**Background**

Search teams, park wardens and university field groups need a view over several kilometres of open country, often where there is no runway. They buy from a catalogue and carry their equipment by car and on foot. They need a small, unarmed, electric fixed-wing observation drone that one person launches by hand. The maker builds light aircraft and instruments. It has machining, sheet, plastics, composite, woodworking, printing and electronics shops, and the usual suppliers of castings, mouldings, extrusions and standard parts.

**Goals**

- Fly for 90 minutes at about 60 km/h, on an average draw of 75 W.
- Take-off mass 2.3 kg.
- Give the camera a view all round, from the horizon to straight down.
- Land in a clearing 30 m across, ringed by 10 m trees, with no net or line.
- Survive touchdown at a sink of 8 m/s, on turf or hard soil, with camera and battery fit to fly again.
- Go from carrying case to flight without tools.
- Keep the propeller dead in the thrower's hands until both thrower and ground station release it.

**Constraints**

- 500 aircraft a year.
- Span up to 1.85 m; nothing in the case longer than 1.2 m.
- Pull-ups of 5 g.
- Light rain, wet grass, -10 to 40 °C.
- The camera is chosen: a sealed two-axis ball of 54 mm, sweeping 61 mm. Its mounting face is 47 mm above the ball's centre, with four M2 holes on a 20 mm square. It weighs 0.16 kg and takes 12 V, 6 W.
- The users' chargers take four-cell, 14.4 V lithium-ion packs with XT60 plugs.
- Whatever takes the wear of landing must be replaceable without opening the body, and the drives of the control surfaces without cutting the airframe.

# The design

**What the clearing and the throw demand**

The landing sets most of the structure. A belly landing at a glide of 1 in 10 over 10 m trees needs 100 m, so it is out. A parachute that holds 2.3 kg to 5 m/s needs about 1.9 m² of cloth, drifts with the wind and must be repacked. I choose a deep stall: the tail pitches the aircraft up and it drops steeply onto foam.

The hull's lowest line is 32 mm above the soles. Stopping from 8 m/s in 32 mm takes 8² / (2 × 0.032) = 1,000 m/s², about 100 g. Foam never gives its whole depth; two thirds of it means 150 g. The 530 g battery then presses with 780 N and the camera with 235 N.

A throw to 12 m/s over 1.5 m needs 48 m/s², or about 125 N on a 2.6 kg aircraft. Whether one person can give it that, and it then flies away, is to be tested.

**Propeller in front, battery behind it**

A pusher would sweep its blades past the thrower's arm. A nose propeller turns 256 mm ahead of the grips and leaves the tail clear. The battery lies behind the motor, centred 121 mm ahead of the wing's leading edge, to balance the long tail. The balance point should fall some 61 mm behind that edge; this is to be weighed.

The propeller's radius is 165 mm and its shaft is 90 mm above the soles, so a standing blade would strike 75 mm into the ground. The blades therefore fold. A Hall switch and two magnets let the controller park them level first.

**A wing that comes apart**

Span is 1.65 m and area, with the body, 0.29 m². At 16 m/s and 26 N the lift coefficient is 0.57. Using all 1.85 m at the same area would cut induced drag by a fifth. But the root section would shrink from about 20 to 18 mm around a 14.2 mm joiner, and the landing moment would grow.

A one-piece wing would not fit the case. Each wing slides into a bent aluminium socket and is held by a detent pin; it is 816 mm long with its joiner.

A 5 g pull-up puts about 63 N on each wing. Landing is worse: I take 250 N at 320 mm, or 80 N m.

- Socket, 19.05 mm outside and 14.29 inside, held by webs 341 mm inboard of the load: 250 × 341 / 464 = 184 MPa in 6061-T6.
- Joiner, 7075-T6: where the carbon spar inside it ends, some 48 N m remain; 48,000 / 133 = about 360 MPa.
- Spar with its doubler, where the joiner ends: 250 × 195 / 133 = about 370 MPa in carbon tube.

ABS skins grow about 2.6 mm over 50 K and 650 mm; carbon hardly does. Only the two inner ribs are bonded to the joiner. The next three slide on the main spar, and the last on a thinner tip spar.

**Skins and hull for 500 a year**

Laminated shells would be lighter, but each needs hand lay-up. I form the hull halves from 1.5 mm ABS and the wing skins from 0.8 mm, over laser-cut ribs and frames: phenolic laminate for the firewall, the wing and camera frames and four of each wing's six ribs, plywood for the other frames and ribs. Forming asks for draft and a seam on the centre plane. It costs mass, as the check shows.

Hatches are injection moulded. Control surfaces, fin, tailplane and cushions are moulded foam. Small fittings with odd angles are printed in nylon, which needs no tools. The highly loaded tail rocker, hub and yoke are machined aluminium.

**A camera that hides before landing**

A fixed ball low enough to see would touch the ground first. Mine rides on a 7 mm stainless rail, driven by a servo with a 31 mm crank. The crank turns 155 degrees and lowers it 58 mm. Stowed, the ball's underside is 41 mm above the soles and 9 mm above the hull's lowest line.

The crank then stands 5 degrees past dead centre with its roller in a printed cradle, so the landing load bypasses the servo. The carriage's heel meets a post, which takes the pitching moment with the rail block. The carriage also closes the camera's well.

**A tail that turns as a whole**

In a steep drop, a fixed tailplane would catch the rising air and push the nose down. So the whole surface turns, from 15 degrees down to 60 up. Its horn swings 38 degrees each side of upright and keeps about 18 of its 23 mm lever.

**What each drive must give**

For a 30 m/s dive the air pressure is 551 Pa.

- Aileron: 551 × 0.024 m² × 0.0165 m = 0.2 N m. The servo peaks at 0.9 N m and gives 1.1 through a 16 mm arm and 20 mm horn.
- Tailplane: 20 N, taken 10 mm off the pivot, is 0.2 N m; at least 0.8 is there at the ends of travel.
- Rudder: about 0.06 N m against 0.45.
- Camera lift: 0.2 kg at 5 g on 31 mm is 0.3 N m against 0.9.
- Propeller: a 600 rpm/V motor at 31 A gives 31 × 9.55 / 600 = 0.49 N m, its peak. Estimated thrust is 23 N, to be tested. The motor's own bearings carry the shaft.

Pan and tilt drives come inside the camera.

**Power, air and leads**

The pack holds 122 Wh. Camera, radio, encoder, autopilot and fan take about 16 W, which leaves 59 W of the 75 for flight. A power board feeds separate 5, 6 and 12 V rails. Air enters under the chin, passes motor and controller, is blown over the radio and leaves behind the left wing.

The airspeed probe hangs under the left wing, about 250 mm from the shaft, outside the propeller's wash. Its two hoses stay in that wing; only wires cross the root, through a keyed plug.

**Building and servicing it**

Frames, trays, webs and socket slot together with most of the electronics. They are bonded into the right shell, and the left one closes it. Propeller, tail, camera and wings follow.

Cushions are taped on. Wing servos come out through covers in the lower skins. One set screw frees the fin from the bracket, above the tailplane's servo; the rudder's servo is held in the fin by silicone.

**Check against the brief**

- Mass 2.3 kg: missed. The estimate is 2.64 kg: body and pads 585 g, wings 700, tail 140, drive 270, battery 545, camera and lift 249, avionics 150. Laminated shells are the first place to save. Hull and wings must both get them; whether that saves the 0.34 kg and the weight of larger cells is to be worked out.
- 90 minutes at 60 km/h: missed by estimate, to be tested. At 75 W it takes 112.5 of the 122 Wh, with little reserve for climbs or for the extra mass. At a glide of 1 in 10 flight takes 26 × 16.7 / 10 = 43 W, at about 55% efficiency 79 W, and 95 W in all: 77 minutes. The pack needs 5 Ah cells, 144 Wh, and the aircraft must also come down to 2.3 kg, since 90 minutes at 95 W take 143 Wh and leave no reserve. Even then it draws 22.6 × 16.7 / 10 / 0.55 + 16 = 85 W: unless the buyer allows more than 75 W, the glide must reach 1 in 12.
- View: missed straight ahead and astern. The lowered lenses are only 10 mm above the soles, so the cushions hide the horizon there. They must come 10 + 8 = 18 mm lower, half a lens included. The 90 mm rail already fills the hull's height, so whether a higher deck or a two-stage slide gives the room is to be worked out.
- Clearing: to be tested. Falling flat, with a drag coefficient of about 1.2, it would sink at √(2 × 26 / (1.225 × 0.29 × 1.2)) = 11 m/s, not 8: a tail setting that slows it, or deeper cushions, must be worked out first.
- 8 m/s landing: to be drop tested. The camera may sink 8 mm by estimate, which leaves about 1 mm to the hull's lowest line.
- 5 g: met in the wing roots; 63 N × 0.32 m is 20 N m, a quarter of the landing case: 46 MPa in the socket and 91 in the joiner, which yield near 275 and 500, and 93 in the spar, where carbon tube bears several hundred. Skins and tail are to be load tested.
- No tools: met. Pins, plugs, strap and hatches work by hand. The rear hatch's two catches hold about 20 N by estimate, of which its seal takes 8; their hold in flight is to be tested.
- Propeller release: a safety button and the ground command must both allow it; the autopilot's logic is to be tested. With that logic alone, a fault in the autopilot could start the motor in the thrower's hands. So the button latches, and the throttle pulses run through its second contact: while it is off, none reach the motor controller, which then neither drives nor parks the propeller. Once it is on, only the autopilot's logic still waits for the ground command, and a fault there could start the motor before the throw: the need is missed. A second switch in the throttle lead, closed by the ground command without the autopilot, must be added; with the button on, the thrower still keeps hands and face clear of the propeller. This is to be tested with the blades off; until the switch is in and both tests are passed, nobody holds the aircraft with blades on and battery plugged in.
- Span and case: met, 1.65 m of 1.85 and 1.07 m of 1.2.
- Rain and temperature: to be tested. Hatches are sealed, but the air holes are open to rain and wet grass: they need baffles, or the boards a coating. How far the bonded plywood rear spar bends the wing as its skins grow is to be worked out.
- Camera and battery interfaces: met, with M2 holes on a 20 mm square, 66 mm clear for the 61 mm sweep, a 12 V rail, and a four-cell 14.4 V pack on an XT60 plug.
- Replaceable pads and servos: met.
- Volume: the processes suit 500 a year, except perhaps laminating: two hull halves and four wing skins each make 3,000 hand lay-ups a year, and whether the composites shop can do them is to be worked out. Capacity is not costed.

One more miss is the hold: the belly is about 135 mm across at the finger grooves, which small hands must try. A slip in the throw could injure, so the belly pad must get a narrower grip; until then a safe hold is missed. How narrow it must be is to be worked out by trial.

Not yet in the model that follows:

- Grip: before it has one, nobody throws the aircraft.
- The ground command's switch in the throttle lead: likewise.
- Skins, cells, lift, baffles or coating, and any change for the glide or the sink: they may follow the first flights, made in dry weather and landed in a glide on open ground, but the aircraft's release waits for them, and for drop and load tests with them in place.

design.py (build123d, millimetres) builds the pieces and their assembly, and ends with product, the parts list, where each made piece names the folder of its shop programs. Its other words: bodies: what moves as one, the first standing still; joins: how the copies of a body hold; joints: a tree, each at 0 in the pose drawn; holds_by: the pair that keeps a setting, or hand, or load; stops: copies that meet at the end of a range; loops: pins that close a linkage; cables: drawn only; order: each copy with the way it comes from, and how far; show: about six seconds of the product at work; along: threaded on before the wire is fixed; yearly: how many are made in a year; spec: the ratings, loads, sizes and flows of such a product; drives: what moves each axis; tools: tool points with their payload; balances: it walks, flies, swims or balances. Part 1 of 4:

FILE: design.py
"""Hand-launched fixed-wing observation drone that lands in a deep stall. x forward from the wing's root leading edge, y to the left wing, z up from the cushions."""

import math
from bisect import bisect
from functools import cache

from build123d import *


LEFT, RIGHT = 1, -1
BOND = 0.1  # glue line
LOW, HIGH = (Align.CENTER, Align.CENTER, Align.MIN), (Align.CENTER, Align.CENTER, Align.MAX)

BODY = [(-700, 10, 120, 97), (-630, 15, 120, 91), (-550, 22, 120, 83), (-470, 31, 123, 73), (-390, 45, 127, 61), (-295, 66, 133, 49), (-195, 84, 136, 40), (-100, 89, 138, 34),
        (0, 81, 136, 32), (80, 66, 133, 33), (147, 51, 128, 39), (205, 37, 120, 52), (235, 28, 115, 62), (264, 17, 107, 73)]  # x, half width, top, bottom
NOSE_X, CONE_X = 256, -684  # ends of the shells
FULLNESS, LEAN = 2.4, 0.04  # of the section; draft from the centre seam
SHELL_SHEET, WALL, SEAM = 1.5, 1, 0.16
LINING = WALL + 0.18  # what is bonded inside the shell lies this far under its skin
STRIP_W, STRIP_T = 16, 0.5  # joining strips inside the seams: bonded into the right shell, they guide and lap the left one
STRIPS = {"Nose": (158, 249, 1), "Deck": (-57.5, 7.5, 1), "Spine": (-558, -242.5, 1), "Belly": (-97, 244, -1), "Cone": (-572, -181, -1)}  # rear end, front end, top or bottom seam
FRONT_HATCH = (12, 153, 48, 18, 47)  # rear end, front end, half width, rear and front corner radius
REAR_HATCH = (-238, -62, 75, 58, 24)
HATCH_WALL, HATCH_GAP = 1.1, 0.4
NAIL_NOTCH = (14, 4)  # in the trailing edge: a fingernail lifts the hatch out of its catches with about 15 N
SILL_IN, SILL_OUT, SILL_T, SILL_FOOT = 5.5, 4, 1.1, 103
GASKET_IN, GASKET_W, GASKET_T, GASKET_FREE = 2.2, 3, 1.6, 2.4  # a closed ring of 3/32 inch tape, squeezed by a third with 16 N at the rear hatch and 11 N at the front one
# Two hooks hold each hatch's leading edge, and two catches of 10 N each its trailing end
HOOKS_AT, CATCHES_AT = {FRONT_HATCH: (141, 14), REAR_HATCH: (-67.5, 38)}, {FRONT_HATCH: (22, 22), REAR_HATCH: (-217, 43)}  # the keeper's edge in x, its middle in y
LATCH_W, LATCH_PLAY, BAR_T, BAR_W, BAR_DEEP, HOOK_L, HOOK_T = 12, 0.3, 1.5, 6, 7, 2, 2
LEG_L, BARB, BARB_L, BARB_RETURN, KEEPER_L, KEEPER_LIP = 14, 0.8, 3.4, 60, 9, 4.5
WELL_X, WELL_D, PAD_OPENING_L = -140, 80, 109  # camera well
LINER_R, LINER_T, LINER_WRAP = 41.5, 0.5, 195  # the well's wall keeps soil and spray from the boards; the stowed carriage is its lid
INLET_X, INLET_ANGLE, OUTLET_XS, VENT_D = 240, 138, (-289, -305, -321), 12  # air enters under the chin, passes motor, controller and radio, and leaves on the left
BLANK_X, BLANK_D, BLANK_HEAD = -430, 6, 8.5  # blanking plug between the antennas
STREAMER_X, STREAMER_D = -34, 7  # seat for the ground streamer's pin, between the hatches
STREAMER_HOLE = (3.2, 4.5)  # blind, so that no rain gets in
FIN_SLOT = (-636, -560, 5.5)
GRIP = (-100, 12, 55, 66, 1.2)  # rear end, front end, foot, crown, thickness

# Cushions and belly pad: x, half width, top, widest line, bottom, fullness
REAR_CUSHION = [(-438, 4, 66, 62, 58, 2.2), (-432, 15, 74, 60, 47, 2.2), (-415, 29, 81, 57, 33, 2.2), (-385, 43, 85, 53, 19, 2.3), (-345, 54, 84, 48, 7, 2.3), (-300, 60, 78, 42, 0, 2.4),
                (-268, 60, 72, 40, 1, 2.4), (-244, 54, 67, 40, 6, 2.5), (-230, 44, 64, 40, 12, 2.5), (-216, 24, 60, 40, 23, 2.5)]
BELLY = [(-262, 56, 63, 42, 24, 2.8), (-218, 61, 61, 42, 22, 2.9), (-180, 67, 60, 42, 21, 3.2), (-100, 71, 60, 41, 17, 3.2), (-20, 69, 60, 40, 17, 3.2), (20, 64, 60, 40, 17, 3), (66, 57, 61, 40, 19, 2.8)]
FRONT_CUSHION = [(18, 24, 58, 40, 18, 2.5), (30, 44, 60, 40, 12, 2.5), (44, 55, 63, 40, 7, 2.5), (65, 60, 66, 40, 3, 2.4), (95, 59, 71, 40, 1, 2.4), (135, 55, 76, 43, 1, 2.4), (175, 47, 80, 48, 8, 2.3),
                 (205, 36, 80, 53, 21, 2.3), (226, 22, 77, 59, 39, 2.2), (235, 10, 72, 63, 53, 2.2), (238, 4, 68, 64, 60, 2.2)]
PAD_SEAMS, SEAM_R, SEAM_DEEP = (-218, 20), 66, 24  # where the cushions' round ends meet the belly pad
PAD_WALL, PAD_RIB = 5, 3.5
REAR_POCKETS, BELLY_POCKETS, FRONT_POCKETS = (-408, -339, -269, -240), (-188, -106, -45, 16), (42, 96, 150, 204)  # the ribs between the pockets stand under frames and keels
FINGER_X, FINGER_PITCH, FINGER_R, FINGER_DEEP = -74, 27, 26, 1.8

FRAME_T, TRAY_T, THICK_T, SLOT_PLAY, M2_HOLE = 2, 1.5, 3, 0.2, 2.2
FIREWALL_X, NOSE_FRAME_X, WING_FRAME_X, CAMERA_FRAME_X, RADIO_FRAME_X = 250, 166, -2, -187, -270  # rear faces
CONE_FRAME_X, CUSHION_FRAME_X = REAR_POCKETS[:2]
RING_W, RING_FLOOR = 6, 20  # of these two; the floor carries the cushion's rib
WEB_Y, WEB_Z, WEB_H, WEB_TABS, TAB = 60, 89, 48, (77, 101), 12
BATTERY_Z, AVIONICS_Z, SPREADER_Z, SHELF_Z = 58, 107, 64, 114  # undersides of the trays
TRAY_TAB_Y, AVIONICS_ARM, SHELF_END = 18, (-44, -30), -232
KEEL_Y, KEEL_SPAN, KEEL_TABS, KEEL_HORN, CONTROLLER_Z = 28, (0, 164), (16, 75, 146), 7, 42
SPREADER_T, SPREADER_W, LEAD_WAY, SUPPLY_WAY = 0.76, 88, (-45, 110), (50, 78)  # the ways in the camera frame pass the leads' plugs
FRAME_TOP = [(12, 133), (24, 131.5), (30, 127), (52, 121), (64, 109), (74, 99), (95, 99), (95, 150)]  # of the camera frame: y, z

WING = [(-20, 0, -207), (150, 3, -196), (370, 4, -178), (520, -1, -164), (630, -13, -152), (690, -31, -143), (720, -51, -136), (737, -72, -129), (746, -96, -122)]  # y, leading edge, trailing edge
ROOT_Y, ROOT_Z, DIHEDRAL, INCIDENCE, ROOT_GAP = 82, 102, 5.4, 3.5, 0.5
THICKNESS, UPPER_SHARE, SKIN_SHEET, SKIN = 0.1, 0.7, 0.8, 0.71
REAR_SKIN, SPAR_BOND = {1: 0.7, -1: 0.68}, 0.2  # the upper and the lower skin thin toward the hinge
RIB_BOND, RIB_BED = 0.19, 0.28  # glue line at a rib's nose, on which the skins seat, and behind it
EDGE = 2.5  # trailing edges are as thin as moulded foam fills
HINGE_X, HINGE_Y, HINGE_Z, HINGE_SWEEP, AILERON_L, HINGE_GAP, END_GAP = -160, 33, 1.4, 3.4, 666, 1.1, 1.6
AILERON_HINGES, AILERON_HORN_Y, AILERON_HORN_R = (30, 205, 420, 630), 179, 20
TORQUE_X, TORQUE_Z, TORQUE_D, TORQUE_SPAN = -14, -0.5, 4, (20, 500)  # a tube in the aileron takes the horn's torque along the span
SPAR_X, SPAR_Z, SPAR_D, SPAR_SPAN = -55, 3.6, 12, (-32, 528)
DOUBLER_D, DOUBLER_L = 10, 275  # inside the spar's root, sanded for the glue line
TIP_SPAR_X, TIP_SPAR_Z, TIP_SPAR_D, TIP_SPAR_SPAN = -71, 2.6, 6, (350, 660)
JOINER_D, JOINER_TUBE, JOINER_LEAD, JOINER_SPAN = 14.2, (14.287, 1.1), 0.4, (-70, 125)
SOCKET_D, SOCKET_WALL, SOCKET_ARM, SOCKET_R, SOCKET_BORE, SOCKET_DEEP = 19.05, 2.5, 68.5, 85, 14.29, 66
COLLAR_D = 16.6  # between root rib and socket: the wing's end stop
LOCK_Y, LOCK_D, LOCK_HOLE, PEG_X, PEG_D, PEG_SPAN, PEG_POINT = -36, 4.76, 5.4, -150, 4, (-26, 31), 1.4  # the peg is in the root rib 10 mm before the plug touches
PLUG_X, PLUG_D, PLUG_NOSE, PLUG_NECK, PLUG_LEAD, GROMMET = -100, 10, 6, 7, 0.8, (10, 14, 2)  # the plug floats in a grommet: hole, lip diameter, lip thickness
LEAD_SOCKET_SPAN, LEAD_SEAT_SPAN, LEAD_SEAT_D, PLUG_END_GAP = (-7, 6.5), (-1.5, 1.5), 18, 2.5
LOCK_PLAY, LOCK_GRIP, LOCK_TIP, LOCK_RING, LANYARD_AT = 0.24, 19.05, 6, 22, (-125, 107.5)  # detent pin 3/16 x 3/4 inch
ROOT_RIB_Y, INNER_RIB_Y, SERVO_RIB_Y, MIDDLE_RIB_Y, OUTER_RIB_Y, TIP_RIB_Y = 13, 115, 201.5, 360, 515, 648
RIBS = {ROOT_RIB_Y: FRAME_T, INNER_RIB_Y: TRAY_T, SERVO_RIB_Y: FRAME_T, MIDDLE_RIB_Y: TRAY_T, OUTER_RIB_Y: TRAY_T, TIP_RIB_Y: TRAY_T}  # place and thickness
REAR_SPAR_T, RIB_TENON, RIB_NOSE = 3, 2, 5  # slots in rear spar and nose strip space the ribs and set their angle
NOSE_STRIP_SPAN, NOSE_LAP = (6, 656), 9  # the skins lap on it along the leading edge
AILERON_SERVO_X, ARM_SLOT = -96, (22, 6.4)
SERVO_BAY_AT, SERVO_BAY, BAY_LAP = (-88, 223), (48, 38), 4  # the servo comes out through the lower skin
ROUTER_R = 1.6  # corners that the router leaves

PIVOT_X, PIVOT_Z, PIVOT_D, TAIL_TRIM, TAIL_SHARE = -700, 106, 4, 4, 0.43
TAILPLANE = [(0, 28, -79), (100, 22, -66), (170, 15, -56), (210, 4, -49), (225, -10, -44), (230, -22, -39)]  # y, leading and trailing edge from the pivot
TAIL_NOTCH, TAIL_SPAR_X, TAIL_SPAR_D, TAIL_SPAR_L = (-13, 14.5), -27, 3, 330
TAIL_SCREWS, TAIL_SEAT, CLAMP_L, CLAMP_W = (-19, -35), 3.2, 26, 16
TAIL_SPACER_D, TAIL_SPACER_L = 6, 6  # the screws clamp these and not the foam
POST_W, POST_H, BUSH_D, BUSH_L, BUSH_FLANGE, BUSH_FLANGE_T = 10, 15, 5.5, 4, 9.5, 0.75
FORK_IN, FORK_OUT, ROCKER_T, ROCKER_HUB, ROCKER_HORN_R, ROCKER_HORN_LEAN = 5.9, 8.9, 4, 5.5, 23, 22
BULKHEADS, FIN_SPAR_X, FIN_SPAR_D, FIN_SPAR_SPAN = ((-684, -679), (-634, -626), (-577, -574)), -630, 4, (98, 262)
FIN = [(120, -547, -696), (190, -557, -690), (235, -568, -684), (270, -580, -679), (295, -593, -672), (312, -607, -667), (321, -620, -662), (325, -636, -655)]  # z, leading edge, trailing edge
RUDDER_X, RUDDER_Z, RUDDER_L, RUDDER_LEAN, RUDDER_BEVEL = -648, 150, 155, 3, 12
RUDDER_HINGES, RUDDER_HORN_Z, RUDDER_HORN_R, RUDDER_HORN_BACK = (12, 80, 140), 30, 16, 8
TAIL_SERVO_X, TAIL_SERVO_Z, RUDDER_SERVO_X, RUDDER_SERVO_Z = -610, 116, -603, 172
RUDDER_LEAD, LEAD_D, LEAD_DEEP = ((-565, 0, 120), (-585.5, 0, 163)), 8.5, 41  # passes a servo's plug
FIN_PEG_X, FIN_PEG_D, FIN_PEG_SPAN, FIN_SCREW_Z, FIN_SCREW_L, FIN_NUT_Y = -578, 3, (108, 130), 112, 8, 6.5  # one set screw frees the fin, which lifts off the tailplane's servo
COVER, COVER_Y, COVER_T = (-616, -576, 148, 189), 6.3, 0.5  # rear, front, foot, top
HORN_T, HORN_FOOT, HORN_IN = 2.28, (-20, -3), 1

# Servos and linkages
SERVO, SMALL_SERVO = (30, 10, 26), (23.5, 8, 24)  # case length, width, height
SERVO_AXIS, SERVO_SHOULDER, EAR_L, EAR_T, EAR_HOLE, SPLINE_D = 6, 4.5, 5, 1.5, 2.7, 5
ARM_Z, ARM_T, ARM_R, TAIL_ARM_R, TAIL_ARM_BACK = 5.8, 2.5, 16, 20, 26
BALL_D, BALL_FOOT, BALL_TOP, LINK_THREAD = 4.8, 3.2, 1.8, (7, 14)
POINT_D, POINT_L, POINT_DEEP = 2.5, 10, 11  # hinge points

# Propeller
PROP_Z, PROP_ANGLE = 90, 157
MOTOR_D, MOTOR_L, MOTOR_SHAFT, MOTOR_SHAFT_L, MOTOR_HOLES, MOTOR_PILOT = 35, 54, 5, 18, 25, (9, 2.5)
GUARD_SPAN, GUARD_W, GUARD_H, GUARD_T, GUARD_FLANGE = (196, 240), 18.6, (7, 5.2), 0.9, 2  # a tunnel keeps the motor's leads off its bell
HUB_X, BACKPLATE_D, BACKPLATE_T, BOSS_D, BOSS_L, STUD_D, STUD_L = 257.5, 34, 1.5, 15, 7, 8, 19
COLLET_D, COLLET_BACK, COLLET_BORE_L = 10, 2, 14  # its nut draws it into the hub's taper, and it grips the shaft with about 2.5 N m and 1 kN
PARK_ANGLE, PARK_R, PARK_LEAD_R, MAGNET_D, PARK_SENSOR = 247.5, 14.5, 19, 3, (5, 4, 3)  # a Hall switch sees one of two magnets in the hub when the blades are level
YOKE_T, YOKE_W, FOLD_R, BLADE_ROOT, BLADE_PIN, HEEL_PLAY = 8, 14, 22.5, 8, 3, 0.55
SPINNER_D, SPINNER_L, SPINNER_WALL = 38, 33.5, 1.2
BLADE = [(14, 9, 6, 10), (28, 17, 4.4, 26), (50, 26, 3.4, 22), (75, 28, 2.8, 17), (100, 24, 2.2, 13), (122, 17, 1.6, 11), (136, 10, 1.2, 10), (142.5, 4, 0.8, 10)]  # from the pin, chord, thickness, pitch angle

# Camera and its lift. Stowed, the ball is 9 mm above the hull's lowest point, and the crank has gone past dead centre onto a cradle that takes the landing
BALL_Z, CAMERA_D, CAMERA_TOP, CAMERA_NECK, CAMERA_HOLES, CAMERA_TAP = 68, 54, 47, 38, 20, 5.5
CAMERA_DAMPERS, DAMPER_H, CAMERA_PLATE_T = 40, 6, 1.52
RAIL_Y, RAIL_Z, RAIL_W, RAIL_H, RAIL_L, RAIL_PITCH, RAIL_SINK = -19, 87, 7, 4.8, 90, 15, 2.3  # miniature rail 7
BLOCK_Z, BLOCK_W, BLOCK_L, BLOCK_H, BLOCK_HOLES, BLOCK_TAP = 116.5, 17, 30.8, 8, (12, 13), 2.5  # its long block
CRANK_R, CRANK_W, CRANK_PAST, CRANK_TURN, SHIM_T = 31, 7, 5, 155, 1
ROLLER_D, ROLLER_BORE, ROLLER_L = 6, 3.2, 7
CARRIAGE_T, CARRIAGE_BACK_T, CARRIAGE_BACK_H, CARRIAGE_PLAY, LID_T, HEEL_DROP = 2, 4, 18.5, 0.5, 1, 30
SKIRT_R, SKIRT_T, SKIRT_KNEE, SKIRT_FRONT_DROP, SKIRT_FLANGE_T, SKIRT_FLANGE_PLAY = 33, 1.2, -20, 8, 2, 1  # a closed ring, whose flange passes through the hull's opening
POST_Y, POST_Z, POST_PLAY, POST_TENON, POST_TENONS = (-10.2, -3.7), (71, 119), 0.25, (5, 6), (75, 106)  # the cradle's post, on which the carriage's heel takes the pitching moment off the block

# Electrics
BATTERY, BATTERY_R, STRAP_W, STRAP_T = (90, 74, 43), 10, 20, 1.2  # eight cells of 20.4 x 70.3, with board, fuse and wrap
BATTERY_X = NOSE_FRAME_X - BATTERY[0] / 2
XT60_AT, XT60, XT60_FLANGE, XT60_HOLES = (45, -21.5), (16, 8.4), (34, 16, 2.5), 25
CONTROLLER, CONTROLLER_AT, CONTROLLER_SHELF = (55, 26, 10), (68, 7), (72, 26)  # the shelf's middle and length
BOARD, BOARD_R, BOARD_Z, BOARD_HOLES, BOARD_SCREW_D, SPACER_L = (70, 52, 1.6), 3, 92, (62, 44), 2.7, 4
WIRE_PADS, WIRE_PAD_Z, WIRE_HOLE, OUTLETS = (-21.2, -14, 14, 21.2), -20, 2.7, {5: -20, 6: 0, 12: 21}  # battery minus and plus, motor plus and minus; the rails' sockets along the top edge
AUTOPILOT_X, AUTOPILOT_HOLES, SENSOR, SENSOR_PLUG_X, NIPPLE_L, NIPPLE_Y = -80, 30.5, (22, 18, 7), -6, 6, 5
BUTTON_X, BUTTON_D, BUTTON_L = -238, 8, 18  # on the left side behind the wing, M8 x 0.75
RADIO, RADIO_AT, VIDEO, VIDEO_AT, MODULE_FOOT, RECEIVER_X = (58, 40, 12), (-228, -24), (44, 28, 9), (-238, 22), 3, -250
FAN, FAN_BORE, FAN_AT, CONVERTER, CONVERTER_AT = (25, 10), 22.6, (-46, 80), (18, 12, 4), (-200, 36)
ANTENNA_AT, ANTENNA_TILT, ANTENNA_L, SMA_D, SMA_PITCH = (-425, 24), 32, 76, 6.35, 0.706  # SMA, 1/4-36
PLINTH_D, PLINTH_SPIGOT, PLINTH_SPAN, SMA_FLATS, SMA_SEAT, SMA_L, SMA_GRIP, SMA_WASHER_T, SMA_NUT_T = 17, 12, (-3, 1.6), 8, -0.6, 11, 4.5, 0.5, 1.6

# Airspeed probe, under the left wing and outside the propeller's wash. Its mast's foot covers a bay in the lower skin, and carries the sensor and the static port
PROBE_BAY_AT, PROBE_BAY = (-103, 165), (54, 24)  # in the wing; the places below are from the bay's middle, on the skin
PROBE_X, PROBE_RAKE, PROBE_IN, PROBE_DROP, PROBE_L = 19, 25, 11, 13, 16  # where the tube passes the skin, its slope and its length inside; its mouth's leg under the skin
PROBE_D, PROBE_WALL, PROBE_R = 3, 0.5, 9
MAST_D, MAST_SPAN, MAST_FOOT_T = 5, (-9, 6), 0.9  # the span is along the tube
MAST_RIM_H, MAST_RIM_T, MAST_PLAY, MAST_LEAD = 1.5, 1, 0.3, 0.3  # the rim locates it in the bay
SENSOR_X, BEARER_W, BEARER_H, BEARER_PITCH = -14, 2.5, 2.3, 15
STATIC_X, STATIC_D, STATIC_POST_D, STATIC_L = 17, 1.2, 4.2, 8


# ---------------------------------------------------------------- shapes shared by several pieces

def through(rows, x):
    """A table's row at x, on curves that pass through its rows and never overshoot them."""
    k = min(max(bisect([r[0] for r in rows], x) - 1, 0), len(rows) - 2)
    rate = lambda i: [(b - a) / (rows[i + 1][0] - rows[i][0]) for a, b in zip(rows[i][1:], rows[i + 1][1:])]
    slope = lambda i: rate(0) if i == 0 else rate(i - 1) if i == len(rows) - 1 else [2 * p * q / (p + q) if p * q > 0 else 0 for p, q in zip(rate(i - 1), rate(i))]
    h = rows[k + 1][0] - rows[k][0]
    t = (x - rows[k][0]) / h
    return [(1 + 2 * t) * (1 - t) ** 2 * a + t * (1 - t) ** 2 * h * p + t * t * (3 - 2 * t) * b + t * t * (t - 1) * h * q for a, b, p, q in zip(rows[k][1:], rows[k + 1][1:], slope(k), slope(k + 1))]


def steps(a, b, count):
    return [a + (b - a) * k / count for k in range(count + 1)]


def curve(points):
    return Edge.make_spline(points, parameters=list(range(len(points))))


def closed(edge, *corners):
    """A curve closed by straight lines through the corners."""
    way = [edge @ 1, *corners, edge @ 0]
    return Wire([edge, *(Edge.make_line(a, b) for a, b in zip(way, way[1:]))])


def oval(angle, fullness):
    c, s = math.cos(angle), math.sin(angle)
    r = (abs(c) ** fullness + abs(s) ** fullness) ** (-1 / fullness)
    return r * c, r * s


def slab(x=(-999, 999), y=(-999, 999), z=(-999, 999)):
    (x0, x1), (y0, y1), (z0, z1) = sorted(x), sorted(y), sorted(z)
    return Solid.make_box(x1 - x0, y1 - y0, z1 - z0, Plane((x0, y0, z0)))


def at(origin, z=(0, 0, 1), x=None):
    """A place with its z axis, and its x axis as near to x as can be."""
    z = Vector(z).normalized()
    x = Vector(x or ((1, 0, 0) if abs(z.X) < 0.9 else (0, 1, 0)))
    return Location(Plane(Vector(origin), x_dir=x - z * x.dot(z), z_dir=z))


def point(place, x=0, y=0, z=0):
    return (place * Pos(x, y, z)).position


def way(place, x=0, y=0, z=0):
    return point(place, x, y, z) - place.position


def sided(side, place):
    """The place on that side of the aircraft for a piece that is symmetric about its own XZ plane."""
    flip = lambda v: Vector(v.X, side * v.Y, v.Z)
    return at(flip(place.position), flip(way(place, z=1)), flip(way(place, x=1)))


def skin_point(x, angle, inset=0.0):
    """The body's left side at x, from the top seam (angle 0) to the bottom one, inset under the skin."""
    def on(x, angle):
        width, top, bottom = through(BODY, x)
        high, wide = oval(angle, 2 + (FULLNESS - 2) * min(1, (NOSE_X + 10 - x) / 80))
        return Vector(x, width * wide, (top + bottom) / 2 + ((top - bottom) / 2 - LEAN * width * wide) * high)
    normal = (on(x, angle + 0.01) - on(x, angle - 0.01)).cross(on(x + 2, angle) - on(x - 2, angle)).normalized()
    p = on(x, angle) + Vector(0, normal.Y, normal.Z) * (inset / (1 - normal.X ** 2))
    return Vector(x, 0, p.Z) if abs(math.sin(angle)) < 1e-6 else p


def body_line(x, inset, side=LEFT, count=14):
    return [Vector(x, side * p.Y, p.Z) for p in (skin_point(x, a, inset) for a in steps(0, math.pi, count))]


def skin_near(x, test, inset=0.0, low=0.0, high=math.pi * 0.7):
    """The point of the body's left side at x, between two angles, where test turns true."""
    for _ in range(24):
        middle = (low + high) / 2
        low, high = (low, middle) if test(skin_point(x, middle, inset)) else (middle, high)
    return skin_point(x, low, inset)


STATIONS = steps(BODY[0][0] + 8, BODY[-1][0], 36)


@cache
def body(inset=0.0):
    """The whole body, inset under its skin."""
    return Solid.make_loft([Wire([curve(body_line(x, inset, LEFT)), curve(body_line(x, inset, RIGHT)[::-1])]) for x in STATIONS])


@cache
def half_body(inset, skirt):
    """The body's left half, carried on past the seam by a drafted skirt."""
    def section(x):
        line = body_line(x, inset)
        return closed(curve(line), line[-1] + Vector(0, -skirt, -skirt / 10), line[0] + Vector(0, -skirt, skirt / 10))
    return Solid.make_loft([section(x) for x in STATIONS])


def layer(prism, outer, inner):
    """What lies in a prism between two depths under the skin."""
    return (prism & body(outer)).solid().cut(body(inner))


def hatch_plan(hatch, grow=0.0):
    rear, front, half, rear_r, front_r = hatch
    with BuildSketch(mode=Mode.PRIVATE) as plan:
        with Locations(((rear + front) / 2, 0)):
            Rectangle(front - rear + 2 * grow, 2 * (half + grow))
        fillet(plan.vertices().group_by(Axis.X)[0], rear_r + grow)
        fillet(plan.vertices().group_by(Axis.X)[-1], front_r + grow)
    return plan.sketch.face()


def hatch_prism(hatch, grow=0.0):
    return Solid.extrude(Pos(0, 0, 96) * hatch_plan(hatch, grow), (0, 0, 50))


def crown(x, y=0.0, inset=0.0):
    """The body's height at x and y."""
    return skin_near(x, lambda p: p.Y > y, inset, 0, math.pi / 2).Z


def sole(x, y=0.0, inset=0.0):
    """The body's underside at x and y."""
    return skin_near(x, lambda p: p.Y < y, inset, math.pi / 2, math.pi).Z


def pair(y, wide):
    """Two spans in y, one on each side."""
    return [(side * y - wide / 2, side * y + wide / 2) for side in (LEFT, RIGHT)]


def across(outline, *spans):
    """An outline in x and z, drawn out over spans in y."""
    return [Solid.extrude(Face(Wire.make_polygon([(x, start, z) for x, z in outline])), (0, end - start, 0)) for start, end in spans]


def foil(u, chord, share):
    """Height of one side of a four-digit section at u of its chord."""
    return 10 * share * THICKNESS * chord * (0.2969 * math.sqrt(max(u, 0)) - 0.126 * u - 0.3516 * u ** 2 + 0.2843 * u ** 3 - 0.1036 * u ** 4) + EDGE / 2 * u


CHORD_STEPS = [(1 - math.cos(math.pi * k / 13)) / (1 + math.cos(math.pi / 13)) for k in range(13)]


def wing_height(x, y, up, inset=0.0):
    lead, trail = through(WING, y)
    height = lambda x: foil((lead - x) / (lead - trail), lead - trail, UPPER_SHARE if up > 0 else 1 - UPPER_SHARE)
    return up * (height(x) - inset * math.hypot(1, height(x + 0.5) - height(x - 0.5)))


def wing_line(y, up, inside):
    lead, trail = through(WING, y)
    lead, trail = lead - 1.25 * SKIN * inside, trail + REAR_SKIN[up] * inside
    return [Vector(x, y, up * max(up * wing_height(x, y, up, inside * (SKIN if u < 0.7 else REAR_SKIN[up])), 0.1) if u else 0) for u in CHORD_STEPS for x in [lead + u * (trail - lead)]]


def span_stations(root, tip, count):
    return [root + (tip - root) * math.sin(math.pi / 2 * k / (count + 1)) / math.sin(math.pi / 2 * count / (count + 1)) for k in range(count + 1)]


@cache
def half_wing(up, inside):
    """The left wing above or below its chord plane, or the room in it, carried on past that plane by a drafted skirt."""
    inset, skirt = REAR_SKIN[up] * inside, 3 + inside

    def section(y):
        line = [Vector(p.X, y, p.Z) for p in wing_line(min(y + 1.1 * inset, WING[-1][0]), up, inside)]
        return closed(curve(line), Vector(line[-1].X - skirt / 10, y, -up * skirt), Vector(line[0].X + skirt / 10, y, -up * skirt))
    return Solid.make_loft([section(y) for y in span_stations(WING[0][0] - inset, WING[-1][0] - 1.1 * inset, 22)])


def blade_section(lead, trail, place, share=0.5):
    """A symmetric tail section; place(x, height) gives its points."""
    line = [(lead + u * (trail - lead), foil(u, max(lead - trail, 50), share)) for u in CHORD_STEPS]
    return closed(curve([place(x, h) for x, h in line[::-1]] + [place(x, -h) for x, h in line[1:]]))


@cache
def fin_body():
    return Solid.make_loft([blade_section(*through(FIN, z), lambda x, h: Vector(x, h, z)) for z in span_stations(FIN[0][0], FIN[-1][0], 16)])


def pad_section(rows, x, inset=0.0):
    width, top, middle, bottom, fullness = through(rows, x)
    if inset:
        line = [Vector(x, (width - inset - 3) * c, middle - (middle - bottom - inset) * s) for c, s in (oval(a, fullness) for a in steps(0.15, math.pi - 0.15, 12))]
        return closed(curve(line), line[-1] + Vector(0, -1, 55), line[0] + Vector(0, 1, 55))
    line = [Vector(x, width * s, middle + ((top if c > 0 else bottom) - middle) * abs(c)) for c, s in (oval(a, fullness) for a in steps(0, 2 * math.pi, 24)[:-1])]
    return Wire([Edge.make_spline(line, periodic=True, parameters=list(range(25)))])


def arcs(points):
    for k in range(0, len(points) - 2, 2):
        yield Edge.make_three_point_arc(*points[k:k + 3])


@cache
def frame_face(x, thick, inset=LINING):
    """A frame's outline, which fits the body at the narrower of its two faces."""
    x += thick * (x > -100)
    side = (body(inset) & Face.make_rect(999, 999, Plane.YZ.offset(x))).edges().sort_by(Axis.Y)[-1]
    line = [Vector(round(p.Y, 3), p.Z) for p in side.positions(steps(0, 1, 20))]
    return Face(Wire([*arcs(line), *arcs([Vector(-p.X, p.Y) for p in line[::-1]])]))


def between_strips(x, thick):
    """The band that a frame may fill, between the joining strips of the two seams."""
    top, bottom = (limit(level(face, STRIP_W / 2, LINING + STRIP_T + BOND) for face in (x, x + thick)) for limit, level in ((min, crown), (max, sole)))
    return Pos(0, (top + bottom) / 2) * Face.make_rect(999, top - bottom)


def slot(y, z, wide, high):
    """Where a slot for a tab lies, as a face."""
    return Pos(y, z) * Face.make_rect(wide + SLOT_PLAY, high + SLOT_PLAY)


def tray_slots(z, thick, places=(-TRAY_TAB_Y, TRAY_TAB_Y)):
    return [slot(y, z + thick / 2, TAB, thick) for y in places]


def web_slots():
    return [slot(side * (WEB_Y + TRAY_T / 2), z, TRAY_T, TAB) for side in (LEFT, RIGHT) for z in WEB_TABS]


def ear_holes(servo):
    return SERVO_AXIS + EAR_HOLE, SERVO_AXIS - servo[0] - EAR_HOLE


def block_holes():
    return [(y * BLOCK_HOLES[0] / 2, z * BLOCK_HOLES[1] / 2) for y in (-1, 1) for z in (-1, 1)]


def corners(a, b):
    return [(p * a / 2, q * b / 2) for p in (-1, 1) for q in (-1, 1)]


# ---------------------------------------------------------------- places (wing: the left one)

WING_AT = Pos(0, ROOT_Y, ROOT_Z) * Rot(DIHEDRAL, 0, 0) * Rot(0, -INCIDENCE, 0)
HINGE_AT = Pos(HINGE_X, HINGE_Y, HINGE_Z) * Rot(0, 0, -HINGE_SWEEP)  # in the wing: y along the hinge
RUDDER_AT = Pos(RUDDER_X, 0, RUDDER_Z) * Rot(0, RUDDER_LEAN, 0)  # z along the hinge
PIVOT_AT = Pos(PIVOT_X, 0, PIVOT_Z) * Rot(0, TAIL_TRIM, 0)
SPAN = way(WING_AT, y=1)
PROP_AT = at((HUB_X, 0, PROP_Z), (1, 0, 0), (0, math.cos(math.radians(PROP_ANGLE)), math.sin(math.radians(PROP_ANGLE))))  # z forward, x along the blades
FOLD_Z = BOSS_L + YOKE_T / 2
RAIL_X = CAMERA_FRAME_X + FRAME_T
RAIL_HOLES = [(k - 2.5) * RAIL_PITCH for k in range(6)]
RAIL_SCREWS = [RAIL_HOLES[k] for k in (0, 2, 4, 5)]
CARRIAGE_Z = BALL_Z + CAMERA_TOP - DAMPER_H - CARRIAGE_T
LIFT_SERVO_Y, LIFT_SERVO_Z = CRANK_R * math.sin(math.radians(CRANK_PAST)), BLOCK_Z - CRANK_R * math.cos(math.radians(CRANK_PAST))  # stowed, the roller is in line with the camera's weight
LEDGE = HATCH_WALL + GASKET_T
TAIL_TOP = TAIL_SPACER_L - TAIL_SEAT


def on_wing_axis(x, y):
    """Where a line along the span, at the spar's height, crosses the aircraft's y."""
    p = point(WING_AT, x, 0, SPAR_Z)
    return p + SPAN * ((y - p.Y) / SPAN.Y)


def antenna_place():
    tilt = math.radians(ANTENNA_TILT)
    return at(skin_near(ANTENNA_AT[0], lambda p: p.Y > ANTENNA_AT[1]), (0, math.sin(tilt), math.cos(tilt)))


def skin_place(x, angle):
    """On the body's left side, with z square to the skin."""
    along, around = skin_point(x + 5, angle) - skin_point(x - 5, angle), skin_point(x, angle + 0.05) - skin_point(x, angle - 0.05)
    return at(skin_point(x, angle), along.cross(around))


def button_place():
    return skin_place(BUTTON_X, math.pi / 2)


def fin_screw_place(y):
    return at((FIN_SPAR_X, y, FIN_SCREW_Z), (0, 1, 0))


def shell_holes():
    """Joiner, peg, wing plug, antenna and air inlet, as in the left shell: place and diameter."""
    return [*((at(point(WING_AT, x, 0, SPAR_Z), SPAN), d) for x, d in ((SPAR_X, math.ceil(COLLAR_D)), (PEG_X, PEG_D + 0.2), (PLUG_X, PLUG_D + 0.5))),
            (antenna_place(), PLINTH_SPIGOT + 0.2), (skin_place(INLET_X, math.radians(INLET_ANGLE)), VENT_D)]


def left_holes():
    """Safety button, air outlets and the way to the fin's set screw"""
    return [(button_place(), BUTTON_D + 2 * BOND), *((skin_place(x, math.pi / 2), VENT_D) for x in OUTLET_XS),
            (fin_screw_place(skin_near(FIN_SPAR_X, lambda p: p.Z < FIN_SCREW_Z).Y), 3.5)]


def seam_holes():
    """The streamer's seat and the blanking plug: x and diameter."""
    return [(STREAMER_X, STREAMER_D + 2 * BOND), (BLANK_X, BLANK_D)]


def root_line(up):
    """The edge of a wing skin that follows the body's side, in the wing's frame."""
    def edge(x):
        y = 0
        for _ in range(4):
            height = wing_height(min(max(x, -200), -1), y, up)
            spots = [point(WING_AT, x, y, z) for z in (height * (x < -10), height - up * SKIN)]
            y += max(skin_near(p.X, lambda q: q.Z < p.Z).Y - p.Y for p in spots) + ROOT_GAP
        return Vector(x, y)
    return [edge(x) for x in (8, -4, -14, -24, -36, -52, -70, -95, -120, -150, -175, -195, -215)]


# ---------------------------------------------------------------- body

def fin_slot():
    with BuildSketch(mode=Mode.PRIVATE) as plan:
        with Locations(((FIN_SLOT[0] + FIN_SLOT[1]) / 2, 0)):
            RectangleRounded(FIN_SLOT[1] - FIN_SLOT[0], 2 * FIN_SLOT[2], 3.5)
    return plan.sketch.face()


@cache
def half_shell():
    with BuildPart() as shell:
        add(half_body(0, 4))
        add(half_body(WALL, 5), mode=Mode.SUBTRACT)
        add(slab((CONE_X, NOSE_X), (SEAM / 2, 999)), mode=Mode.INTERSECT)
        add([hatch_prism(FRONT_HATCH), hatch_prism(REAR_HATCH)], mode=Mode.SUBTRACT)
        with BuildSketch(Plane.XY.offset(112)):
            add(fin_slot())
            for x, d in seam_holes():
                with Locations((x, 0)):
                    Circle(d / 2)
        extrude(amount=40, mode=Mode.SUBTRACT)
        with Locations((WELL_X, 0, 0)):
            Cylinder(WELL_D / 2, 60, align=LOW, mode=Mode.SUBTRACT)
        for place, d in shell_holes():
            with Locations(place):
                Cylinder(d / 2, 24, mode=Mode.SUBTRACT)
    return shell.part


def mirrored(part):
    with BuildPart() as other:
        add(part)
        mirror(about=Plane.XZ, mode=Mode.REPLACE)
    return other.part


def make_shell_left():
    with BuildPart() as shell:
        add(half_shell())
        for place, d in left_holes():
            with Locations(place):
                Cylinder(d / 2, 10, mode=Mode.SUBTRACT)
    return shell.part


def make_shell_right():
    return mirrored(half_shell())


def make_seam_strip(rear, front, up):
    """Bought flat, and drawn as it lies in the shell."""
    with BuildPart() as strip:
        add(layer(slab((rear, front), (-STRIP_W / 2, STRIP_W / 2), (95, 95 + up * 70)), LINING, LINING + STRIP_T))
        for x, d in seam_holes():
            if up > 0 and rear < x < front:
                with Locations((x, 0, crown(x))):
                    Cylinder(d / 2, 10, mode=Mode.SUBTRACT)
    return strip.part


def hatch_cover(hatch):
    with BuildPart() as cover:
        add(layer(hatch_prism(hatch, -HATCH_GAP), 0, HATCH_WALL))
        with BuildSketch(Plane.XY.offset(120)):
            with Locations((hatch[0], 0)):
                SlotOverall(*NAIL_NOTCH, rotation=90)
        extrude(amount=20, mode=Mode.SUBTRACT)
    return cover.part


def make_front_hatch():
    return hatch_cover(FRONT_HATCH)


def make_rear_hatch():
    return hatch_cover(REAR_HATCH)


def hatch_ring(hatch, inner, outer):
    """A band round a hatch's edge."""
    return hatch_prism(hatch, outer).cut(hatch_prism(hatch, inner)).solid()


def hook_edge(hatch):
    """Where the hooks bear on their keepers: x, the spans' middle in y, and z."""
    x, y = HOOKS_AT[hatch]
    return x, y, round(crown(x + KEEPER_L, y + LATCH_W / 2, LEDGE + SILL_T) - 0.5, 1)


def catch_edge(hatch):
    """Where the barbs bear on their keepers."""
    x, y = CATCHES_AT[hatch]
    return x, y, round(crown(x, y, LEDGE) - LEG_L, 1)


def barb_drop(length):
    return length / math.tan(math.radians(BARB_RETURN))


def keepers(hatch):
    x, y, z = hook_edge(hatch)
    front = across([(x, z), (x + KEEPER_L / 2, z), (x + KEEPER_L, z + 2), (x + KEEPER_L, z + 9), (x, z + 9)], *pair(y, LATCH_W))
    x, y, z = catch_edge(hatch)
    post, under = x - KEEPER_LIP, z - barb_drop(2 * BARB)
    rear = across([(x, z), (x, z + 1.2), (post, z + 2.5), (post, z + LEG_L + 2), (post - KEEPER_L - 2, z + LEG_L + 2), (post - 2, under), (x - 2 * BARB, under)], *pair(y, LATCH_W))
    return body(LEDGE + SILL_T / 2).intersect(Compound(front + rear)).solids()


def hatch_sill(hatch):
    with BuildPart() as sill:
        add(layer(hatch_ring(hatch, -SILL_IN, 1.5), LEDGE, LEDGE + SILL_T))
        add(layer(hatch_ring(hatch, 0.3, SILL_OUT), LINING, LEDGE))
        add(keepers(hatch))
        add(slab(z=(0, SILL_FOOT)), mode=Mode.SUBTRACT)
    return sill.part


def make_front_sill():
    return hatch_sill(FRONT_HATCH)


def make_rear_sill():
    return hatch_sill(REAR_HATCH)


def make_gasket(hatch):
    """Drawn at its free height, into the hatch that squeezes it."""
    with BuildPart() as gasket:
        add(layer(hatch_ring(hatch, -GASKET_IN - GASKET_W, -GASKET_IN), LEDGE - GASKET_FREE, LEDGE))
    return gasket.part


def latch_bar(hatch, rear, fingers):
    """A flange that is bonded under the hatch, a rib along its front that keeps the hatch's arch, and hooks or catches that hang from it"""
    room, front = hatch_prism(hatch, -SILL_IN - LATCH_PLAY), rear + BAR_W
    with BuildPart() as bar:
        add(layer(room & slab((rear, front)), HATCH_WALL + BOND, LEDGE))
        add(layer(room & slab((front - BAR_T, front)), LEDGE, BAR_DEEP))
        add(body(LEDGE).intersect(Compound(fingers)).solids())
    return bar.part


def hook_bar(hatch):
    """The legs bear on the keepers' edges, so that the hatch cannot slide forward out of its catches"""
    x, y, z = hook_edge(hatch)
    front, foot = x - LATCH_PLAY, z - HOOK_T
    return latch_bar(hatch, front - BAR_W, across([(front - BAR_T, z + 15), (front - BAR_T, foot), (x + HOOK_L, foot), (x + HOOK_L, z - 0.6), (x + HOOK_L - 0.8, z), (x, z), (x, z + 15)], *pair(y, LATCH_W)))


def catch_bar(hatch):
    x, y, z = catch_edge(hatch)
    rear, crest, top = x + BOND, z - barb_drop(BARB), z + LEG_L + 5
    leg = [(rear, top), (rear, z + barb_drop(BOND)), (x - BARB, crest), (x - BARB, crest - 0.3), (rear + 0.5, z - BARB_L), (rear + BAR_T, z - BARB_L), (rear + BAR_T, top)]
    return latch_bar(hatch, rear, across(leg, *pair(y, LATCH_W)))


def make_front_hooks():
    return hook_bar(FRONT_HATCH)


def make_rear_hooks():
    return hook_bar(REAR_HATCH)


def make_front_catches():
    return catch_bar(FRONT_HATCH)


def make_rear_catches():
    return catch_bar(REAR_HATCH)


def well_plan(radius):
    """Round the camera's axis: a circle in front, and its two tangents aft to the camera frame."""
    turn, back = math.radians(LINER_WRAP - 90), RAIL_X + 2 * BOND - WELL_X
    leave = Vector(radius * math.cos(turn), -radius * math.sin(turn))
    with BuildSketch(mode=Mode.PRIVATE) as plan:
        with BuildLine():
            ThreePointArc((0, radius), (radius, 0), leave)
            Polyline(leave, (back, leave.Y + (back - leave.X) / math.tan(turn)), (back, radius), (0, radius))
        make_face()
    return plan.sketch.face()


def make_well_liner():
    with BuildPart() as liner:
        with BuildSketch(Plane.XY.offset(AVIONICS_Z - BOND)):
            with Locations((WELL_X, 0)):
                add(well_plan(LINER_R + LINER_T))
                add(well_plan(LINER_R), mode=Mode.SUBTRACT)
        extrude(amount=-AVIONICS_Z)
        add(body(LINING), mode=Mode.INTERSECT)
    return liner.part


def make_lead_guard():
    """It stands on two flanges, astride the belly's joining strip."""
    def tunnel(wall):
        rear, front = GUARD_SPAN
        low, high = (sole(x, 0, WALL) + clear + GUARD_T - wall for x, clear in zip(GUARD_SPAN, GUARD_H))
        return across([(rear, 30), (front, 30), (front, high), (rear, low)], (-GUARD_W / 2 + wall, GUARD_W / 2 - wall))
    with BuildPart() as guard:
        add(tunnel(0))
        add(slab(GUARD_SPAN, (-GUARD_W / 2 - GUARD_FLANGE, GUARD_W / 2 + GUARD_FLANGE), (30, 80)).cut(body(LINING + GUARD_T)))
        add(tunnel(GUARD_T), mode=Mode.SUBTRACT)
        add(body(LINING), mode=Mode.INTERSECT)
    return guard.part


@cache
def make_antenna_plinth_left():
    """Bonded on the skin, square to the antenna; its pocket keeps the socket from turning."""
    foot, top = PLINTH_SPAN
    with BuildPart() as plinth:
        with Locations(antenna_place() * Pos(0, 0, foot)):
            Cylinder(PLINTH_D / 2, top - foot, align=LOW)
        add(body(-0.05), mode=Mode.SUBTRACT)
        with Locations(antenna_place() * Pos(0, 0, foot)):
            Cylinder(PLINTH_SPIGOT / 2, top - foot, align=LOW)
            Cylinder(SMA_D / 2 + BOND, top - foot, align=LOW, mode=Mode.SUBTRACT)
        with BuildSketch(Plane(antenna_place()).offset(foot)):
            RegularPolygon(SMA_FLATS / 2 + BOND, 6, major_radius=False)
        extrude(amount=SMA_SEAT - foot, mode=Mode.SUBTRACT)
    return plinth.part


def make_antenna_plinth_right():
    return mirrored(make_antenna_plinth_left())


def lead_seat_place():
    return at(point(WING_AT, PLUG_X, 0, SPAR_Z), SPAN, (0, 0, 1))


def make_lead_socket_seat():
    """Bonded inside the shell, with faces square to the span for the socket's head and nut"""
    foot, top = LEAD_SEAT_SPAN
    with BuildPart() as seat:
        with Locations((0, 0, foot)):
            Cylinder(LEAD_SEAT_D / 2, 12, align=LOW)
            Cylinder(BUTTON_D / 2 + BOND, 12, align=LOW, mode=Mode.SUBTRACT)
        with Locations((0, 0, top)):
            Cylinder(PLUG_D / 2 + 0.25, 12, align=LOW, mode=Mode.SUBTRACT)
        add(lead_seat_place().inverse() * body(LINING), mode=Mode.INTERSECT)
    return seat.part


def cushion_plan(out):
    """All that lies on a cushion's side of its seam with the belly pad; out is 1 for the front one."""
    with BuildSketch(mode=Mode.PRIVATE) as plan:
        with Locations((PAD_SEAMS[out > 0] + out * (SEAM_R + 100), 0)):
            SlotCenterToCenter(200, 2 * SEAM_R)
            Rectangle(200 + 2 * (SEAM_R - SEAM_DEEP), 3 * SEAM_R)
    return Solid.extrude(Pos(0, 0, -20) * plan.sketch.face(), (0, 0, 130))


def pad_body(rows):
    start, end = rows[0][0], rows[-1][0]
    return Solid.make_loft([pad_section(rows, start + (end - start) * (k / 22 + 1 - math.cos(math.pi * k / 22)) / 3) for k in range(23)])


def pad_opening(grow=0.0):
    wide = WELL_D + 2
    with BuildSketch(mode=Mode.PRIVATE) as plan:
        with Locations((WELL_X - (PAD_OPENING_L - wide) / 2, 0)):
            SlotOverall(PAD_OPENING_L + 2 * grow, wide + 2 * grow)
    return Solid.extrude(Pos(0, 0, -10) * plan.sketch.face(), (0, 0, 130))


def pad_pockets(rows, ribs):
    """A wall stays between the belly pad's pockets and its opening."""
    pockets = [Solid.make_loft([pad_section(rows, x, PAD_WALL) for x in steps(a + PAD_RIB / 2, b - PAD_RIB / 2, 3)]) for a, b in zip(ribs, ribs[1:])]
    return [part for pocket in pockets for part in pocket.cut(pad_opening(PAD_RIB)).solids()]

def cushion(rows, ribs, out):
    """Foam that is cored out from above between ribs."""
    with BuildPart() as foam:
        add(pad_body(rows))
        add(cushion_plan(out), mode=Mode.INTERSECT)
        add(body(-0.05), mode=Mode.SUBTRACT)
        add(pad_pockets(rows, ribs), mode=Mode.SUBTRACT)
    return foam.part


def make_rear_cushion():
    return cushion(REAR_CUSHION, REAR_POCKETS, -1)


def make_front_cushion():
    return cushion(FRONT_CUSHION, FRONT_POCKETS, 1)


@cache
def belly_outside():
    with BuildPart() as belly:
        add(pad_body(BELLY))
        add([cushion_plan(-1), cushion_plan(1)], mode=Mode.SUBTRACT)
        add(pad_opening(), mode=Mode.SUBTRACT)
        for x in (FINGER_X + k * FINGER_PITCH for k in range(4)):
            with Locations(*[(x, side * (through(BELLY, x)[0] + FINGER_R - FINGER_DEEP), 40) for side in (LEFT, RIGHT)]):
                Cylinder(FINGER_R, 60, mode=Mode.SUBTRACT)
    return belly.part


def make_belly_pad():
    with BuildPart() as belly:
        add(belly_outside())
        add(body(-0.05), mode=Mode.SUBTRACT)
        add(pad_pockets(BELLY, BELLY_POCKETS), mode=Mode.SUBTRACT)
    return belly.part


@cache
def make_grip_left():
    rear, front, foot, crown, thick = GRIP
    with BuildSketch(Plane.XZ.offset(-40), mode=Mode.PRIVATE) as arch:
        with BuildLine():
            ThreePointArc((rear, foot + 1.5), ((rear + front) / 2, crown), (front, foot + 1.5))
            Polyline((front, foot + 1.5), (front, foot), (rear, foot), (rear, foot + 1.5))
        make_face()
    with BuildPart() as grip:
        add(layer(Solid.extrude(arch.sketch.face(), (0, 60, 0)), -thick, -0.05))
    return grip.part


def make_grip_right():
    return mirrored(make_grip_left())


def make_streamer_seat():
    with BuildPart() as seat:
        with BuildSketch(Plane.XY.offset(-1)):
            with Locations((-2, 0)):
                Ellipse(9, STREAMER_D / 2 + 2)
        extrude(amount=2.2)
        fillet(seat.edges().group_by(Axis.Z)[-1], 0.8)
        add(Pos(-skin_point(STREAMER_X, 0)) * body(-0.05), mode=Mode.SUBTRACT)
        Cylinder(STREAMER_D / 2, 6)
        with Locations(seat.faces().sort_by(Axis.Z)[-1]):
            Hole(STREAMER_HOLE[0] / 2, STREAMER_HOLE[1])
    return seat.part


# ---------------------------------------------------------------- frames and trays

def make_firewall():
    with BuildPart() as wall:
        with BuildSketch(Plane.YZ):
            add(frame_face(FIREWALL_X, THICK_T, WALL + BOND))
            with Locations((0, PROP_Z)):
                Circle(MOTOR_PILOT[0] / 2 + 0.05, mode=Mode.SUBTRACT)
                with PolarLocations(PARK_LEAD_R, 1, PARK_ANGLE):
                    SlotOverall(5, 2, mode=Mode.SUBTRACT)  # the parking sensor's lead
                with PolarLocations(MOTOR_HOLES / 2, 4):
                    Circle(1.7, mode=Mode.SUBTRACT)
                with PolarLocations(12.5, 4, 45):
                    Circle(3.5, mode=Mode.SUBTRACT)  # cooling air
        extrude(amount=THICK_T)
    return wall.part


def make_nose_frame():
    """The battery bears on its cheeks; the motor comes out through its window."""
    with BuildPart() as frame:
        with BuildSketch(Plane.YZ):
            add(frame_face(NOSE_FRAME_X, TRAY_T))
            add(between_strips(NOSE_FRAME_X, TRAY_T), mode=Mode.INTERSECT)
            with Locations((0, PROP_Z + 2)):
                RectangleRounded(46, 52, 18, mode=Mode.SUBTRACT)
            with Locations((0, BATTERY_Z - 6.5)):
                SlotOverall(32, 7, mode=Mode.SUBTRACT)  # motor leads and cooling air
            add(tray_slots(BATTERY_Z, TRAY_T), mode=Mode.SUBTRACT)
        extrude(amount=TRAY_T)
    return frame.part


def make_wing_frame():
    with BuildPart() as frame:
        with BuildSketch(Plane.YZ):
            add(frame_face(WING_FRAME_X, FRAME_T))
            add(between_strips(WING_FRAME_X, FRAME_T), mode=Mode.INTERSECT)
            with Locations((0, BOARD_Z - 4)):
                RectangleRounded(50, 28, 6, mode=Mode.SUBTRACT)
                with Locations((-46.5, 0), (46.5, 0)):
                    RectangleRounded(20, 58, 9, mode=Mode.SUBTRACT)  # cable ways
                with Locations((-70, -1), (70, -1)):
                    SlotOverall(28, 9, rotation=90, mode=Mode.SUBTRACT)
            with Locations((0, 46), (0, 122)):
                SlotOverall(54, 15, mode=Mode.SUBTRACT)
            with Locations(*[(y, BOARD_Z + z) for y, z in corners(*BOARD_HOLES)]):
                Circle(BOARD_SCREW_D / 2, mode=Mode.SUBTRACT)
            add([*web_slots(), *tray_slots(BATTERY_Z, TRAY_T), *tray_slots(AVIONICS_Z, TRAY_T)], mode=Mode.SUBTRACT)
        extrude(amount=FRAME_T)
    return frame.part


def make_camera_frame():
    """Closed where it is the well's rear wall."""
    with BuildPart() as frame:
        with BuildSketch(Plane.YZ):
            add(frame_face(CAMERA_FRAME_X, FRAME_T))
            add(between_strips(CAMERA_FRAME_X, FRAME_T), mode=Mode.INTERSECT)
            Polygon(*[(side * y, z) for side in (LEFT, RIGHT) for y, z in FRAME_TOP[::side]], align=None, mode=Mode.SUBTRACT)  # under the rear hatch and its sill
            with Locations(FAN_AT):
                Circle(FAN_BORE / 2, mode=Mode.SUBTRACT)
            with Locations(LEAD_WAY, (-LEAD_WAY[0] - 12, LEAD_WAY[1] + 6)):
                SlotOverall(22, 11, mode=Mode.SUBTRACT)
            with Locations(SUPPLY_WAY, (-73, 86), (73, 86)):
                SlotOverall(20, 7, rotation=90, mode=Mode.SUBTRACT)
            add([slot(LIFT_SERVO_Y - SERVO_AXIS + SERVO[0] / 2, LIFT_SERVO_Z, *SERVO[:2]), *(slot(sum(POST_Y) / 2, z, *POST_TENON) for z in POST_TENONS)], mode=Mode.SUBTRACT)
            with Locations(*[(RAIL_Y, RAIL_Z + z) for z in RAIL_SCREWS], *[(LIFT_SERVO_Y - y, LIFT_SERVO_Z) for y in ear_holes(SERVO)]):
                Circle(M2_HOLE / 2, mode=Mode.SUBTRACT)
            add([*web_slots(), *tray_slots(SPREADER_Z, TRAY_T), *tray_slots(SHELF_Z, TRAY_T, [LIFT_SERVO_Y])], mode=Mode.SUBTRACT)
        extrude(amount=FRAME_T)
    return frame.part


def make_radio_frame():
    with BuildPart() as frame:
        with BuildSketch(Plane.YZ):
            add(frame_face(RADIO_FRAME_X, FRAME_T))
            add(between_strips(RADIO_FRAME_X, FRAME_T), mode=Mode.INTERSECT)
            with Locations((0, 90)):
                RectangleRounded(124, 41, 20, mode=Mode.SUBTRACT)
            with Locations((0, 56), (0, 123.5)):
                SlotOverall(48, 8, mode=Mode.SUBTRACT)
            add([*tray_slots(SPREADER_Z, TRAY_T), *tray_slots(SHELF_Z, TRAY_T)], mode=Mode.SUBTRACT)
        extrude(amount=FRAME_T)
    return frame.part


def ring_frame(x):
    with BuildPart() as frame:
        with BuildSketch(Plane.YZ):
            add(frame_face(x, TRAY_T))
            add(between_strips(x, TRAY_T), mode=Mode.INTERSECT)
            add(frame_face(x, TRAY_T, LINING + RING_W) & Pos(0, sole(x) + RING_FLOOR + 100) * Face.make_rect(999, 200), mode=Mode.SUBTRACT)
        extrude(amount=TRAY_T)
    return frame.part


def make_cushion_frame():
    return ring_frame(CUSHION_FRAME_X)


def make_cone_frame():
    return ring_frame(CONE_FRAME_X)


def make_web():
    spar, peg, plug = (on_wing_axis(x, WEB_Y + TRAY_T / 2) for x in (SPAR_X, PEG_X, PLUG_X))
    with BuildPart() as web:
        with BuildSketch(Plane.XZ):
            with Locations(((RAIL_X + WING_FRAME_X) / 2, WEB_Z)):
                Rectangle(WING_FRAME_X - RAIL_X, WEB_H)
            with Locations(*[((RAIL_X + WING_FRAME_X) / 2, z) for z in WEB_TABS]):
                Rectangle(WING_FRAME_X - RAIL_X + 2 * FRAME_T, TAB)
            with Locations((spar.X, spar.Z)):
                Circle(SOCKET_D / 2 + 0.2, mode=Mode.SUBTRACT)
            with Locations((peg.X, peg.Z)):
                Circle(PEG_D / 2 + 0.15, mode=Mode.SUBTRACT)
            with Locations((plug.X - 5, WEB_Z - 2)):
                RectangleRounded(66, 30, 10, mode=Mode.SUBTRACT)
            with Locations((-23, WEB_Z - 2), (-168, WEB_Z - 2)):
                RectangleRounded(22, 30, 8, mode=Mode.SUBTRACT)
            with Locations(LANYARD_AT):
                Circle(1.25, mode=Mode.SUBTRACT)
            add(slot(sum(AVIONICS_ARM) / 2, AVIONICS_Z + TRAY_T / 2, TAB, TRAY_T), mode=Mode.SUBTRACT)
        extrude(amount=TRAY_T / 2, both=True)
    return web.part


def tabs(rear, front):
    """Tabs that reach through the frames at both ends of a tray."""
    return [Pos((rear + front) / 2, y) * Face.make_rect(front - rear + 2 * FRAME_T, TAB) for y in (-TRAY_TAB_Y, TRAY_TAB_Y)]


def xt60_holes():
    return [(XT60_AT[0] + x * XT60_HOLES / 2, XT60_AT[1]) for x in (-1, 1)]


def make_battery_tray():
    """The battery has one place, between the nose frame and the keels' horns. The socket's flange bears over the right keel."""
    rear = WING_FRAME_X + FRAME_T
    with BuildPart() as tray:
        with BuildSketch():
            edge = [(rear, 32), (56, 34), (70, 38), (104, 44), (136, 44), (NOSE_FRAME_X, 33)]
            Polygon(*[(x, -y) for x, y in edge], *edge[::-1], align=None)
            add(tabs(rear, NOSE_FRAME_X))
            with Locations(*[(BATTERY_X, side * (BATTERY[1] + STRAP_T) / 2) for side in (LEFT, RIGHT)]):
                Rectangle(STRAP_W + 2, 2 * STRAP_T, mode=Mode.SUBTRACT)
            with Locations((132, 0)):
                RectangleRounded(52, 44, 10, mode=Mode.SUBTRACT)
            with Locations((16, 0)):
                RectangleRounded(20, 49, 3, mode=Mode.SUBTRACT)  # power leads
            with Locations(CONTROLLER_AT):
                RectangleRounded(CONTROLLER[0] + 6, CONTROLLER[1] + 5, 4, mode=Mode.SUBTRACT)  # the motor controller lifts out here
            with Locations(*xt60_holes()):
                Circle(BOARD_SCREW_D / 2, mode=Mode.SUBTRACT)
            add([slot(*XT60_AT, *XT60), *(slot(x, side * KEEL_Y, TAB, TRAY_T) for x in KEEL_TABS for side in (LEFT, RIGHT))], mode=Mode.SUBTRACT)
        extrude(amount=TRAY_T)
    return tray.part


def make_keel():
    """Carries the battery down to the shell's floor over the front cushion. Its middle tab is the horn that stops the battery in the throw."""
    rear, front = KEEL_SPAN
    floor = [Vector(x, sole(x, KEEL_Y + TRAY_T / 2, LINING)) for x in steps(rear, front, 8)]
    with BuildPart() as keel:
        with BuildSketch(Plane.XZ):
            add(Face(Wire([*arcs(floor), *Wire.make_polygon([floor[-1], (front, BATTERY_Z), (rear, BATTERY_Z), floor[0]], close=False).edges()])))
            with Locations(*[(x, BATTERY_Z) for x in KEEL_TABS]):
                Rectangle(TAB, 2 * TRAY_T - 2 * BOND)
            with Locations((KEEL_TABS[1], BATTERY_Z)):
                Rectangle(TAB, TRAY_T + KEEL_HORN, align=(Align.CENTER, Align.MIN))
            with Locations((BATTERY_X - BATTERY[0] / 2 + BATTERY_R, BATTERY_Z + TRAY_T + BATTERY_R)):
                Circle(BATTERY_R + BOND, mode=Mode.SUBTRACT)
            with Locations((BATTERY_X, BATTERY_Z)):
                Rectangle(STRAP_W + 2, 5, mode=Mode.SUBTRACT)
            with Locations((20, 47), (47, 47), (96, 49)):
                SlotOverall(21, 10, mode=Mode.SUBTRACT)
            add(slot(CONTROLLER_SHELF[0], CONTROLLER_Z + TRAY_T / 2, TAB, TRAY_T), mode=Mode.SUBTRACT)
        extrude(amount=TRAY_T / 2, both=True)
    return keel.part


def make_controller_shelf():
    with BuildPart() as shelf:
        with BuildSketch():
            Rectangle(CONTROLLER_SHELF[1], 2 * KEEL_Y - TRAY_T)
            Rectangle(TAB, 2 * KEEL_Y + TRAY_T)
        extrude(amount=TRAY_T)
    return shelf.part
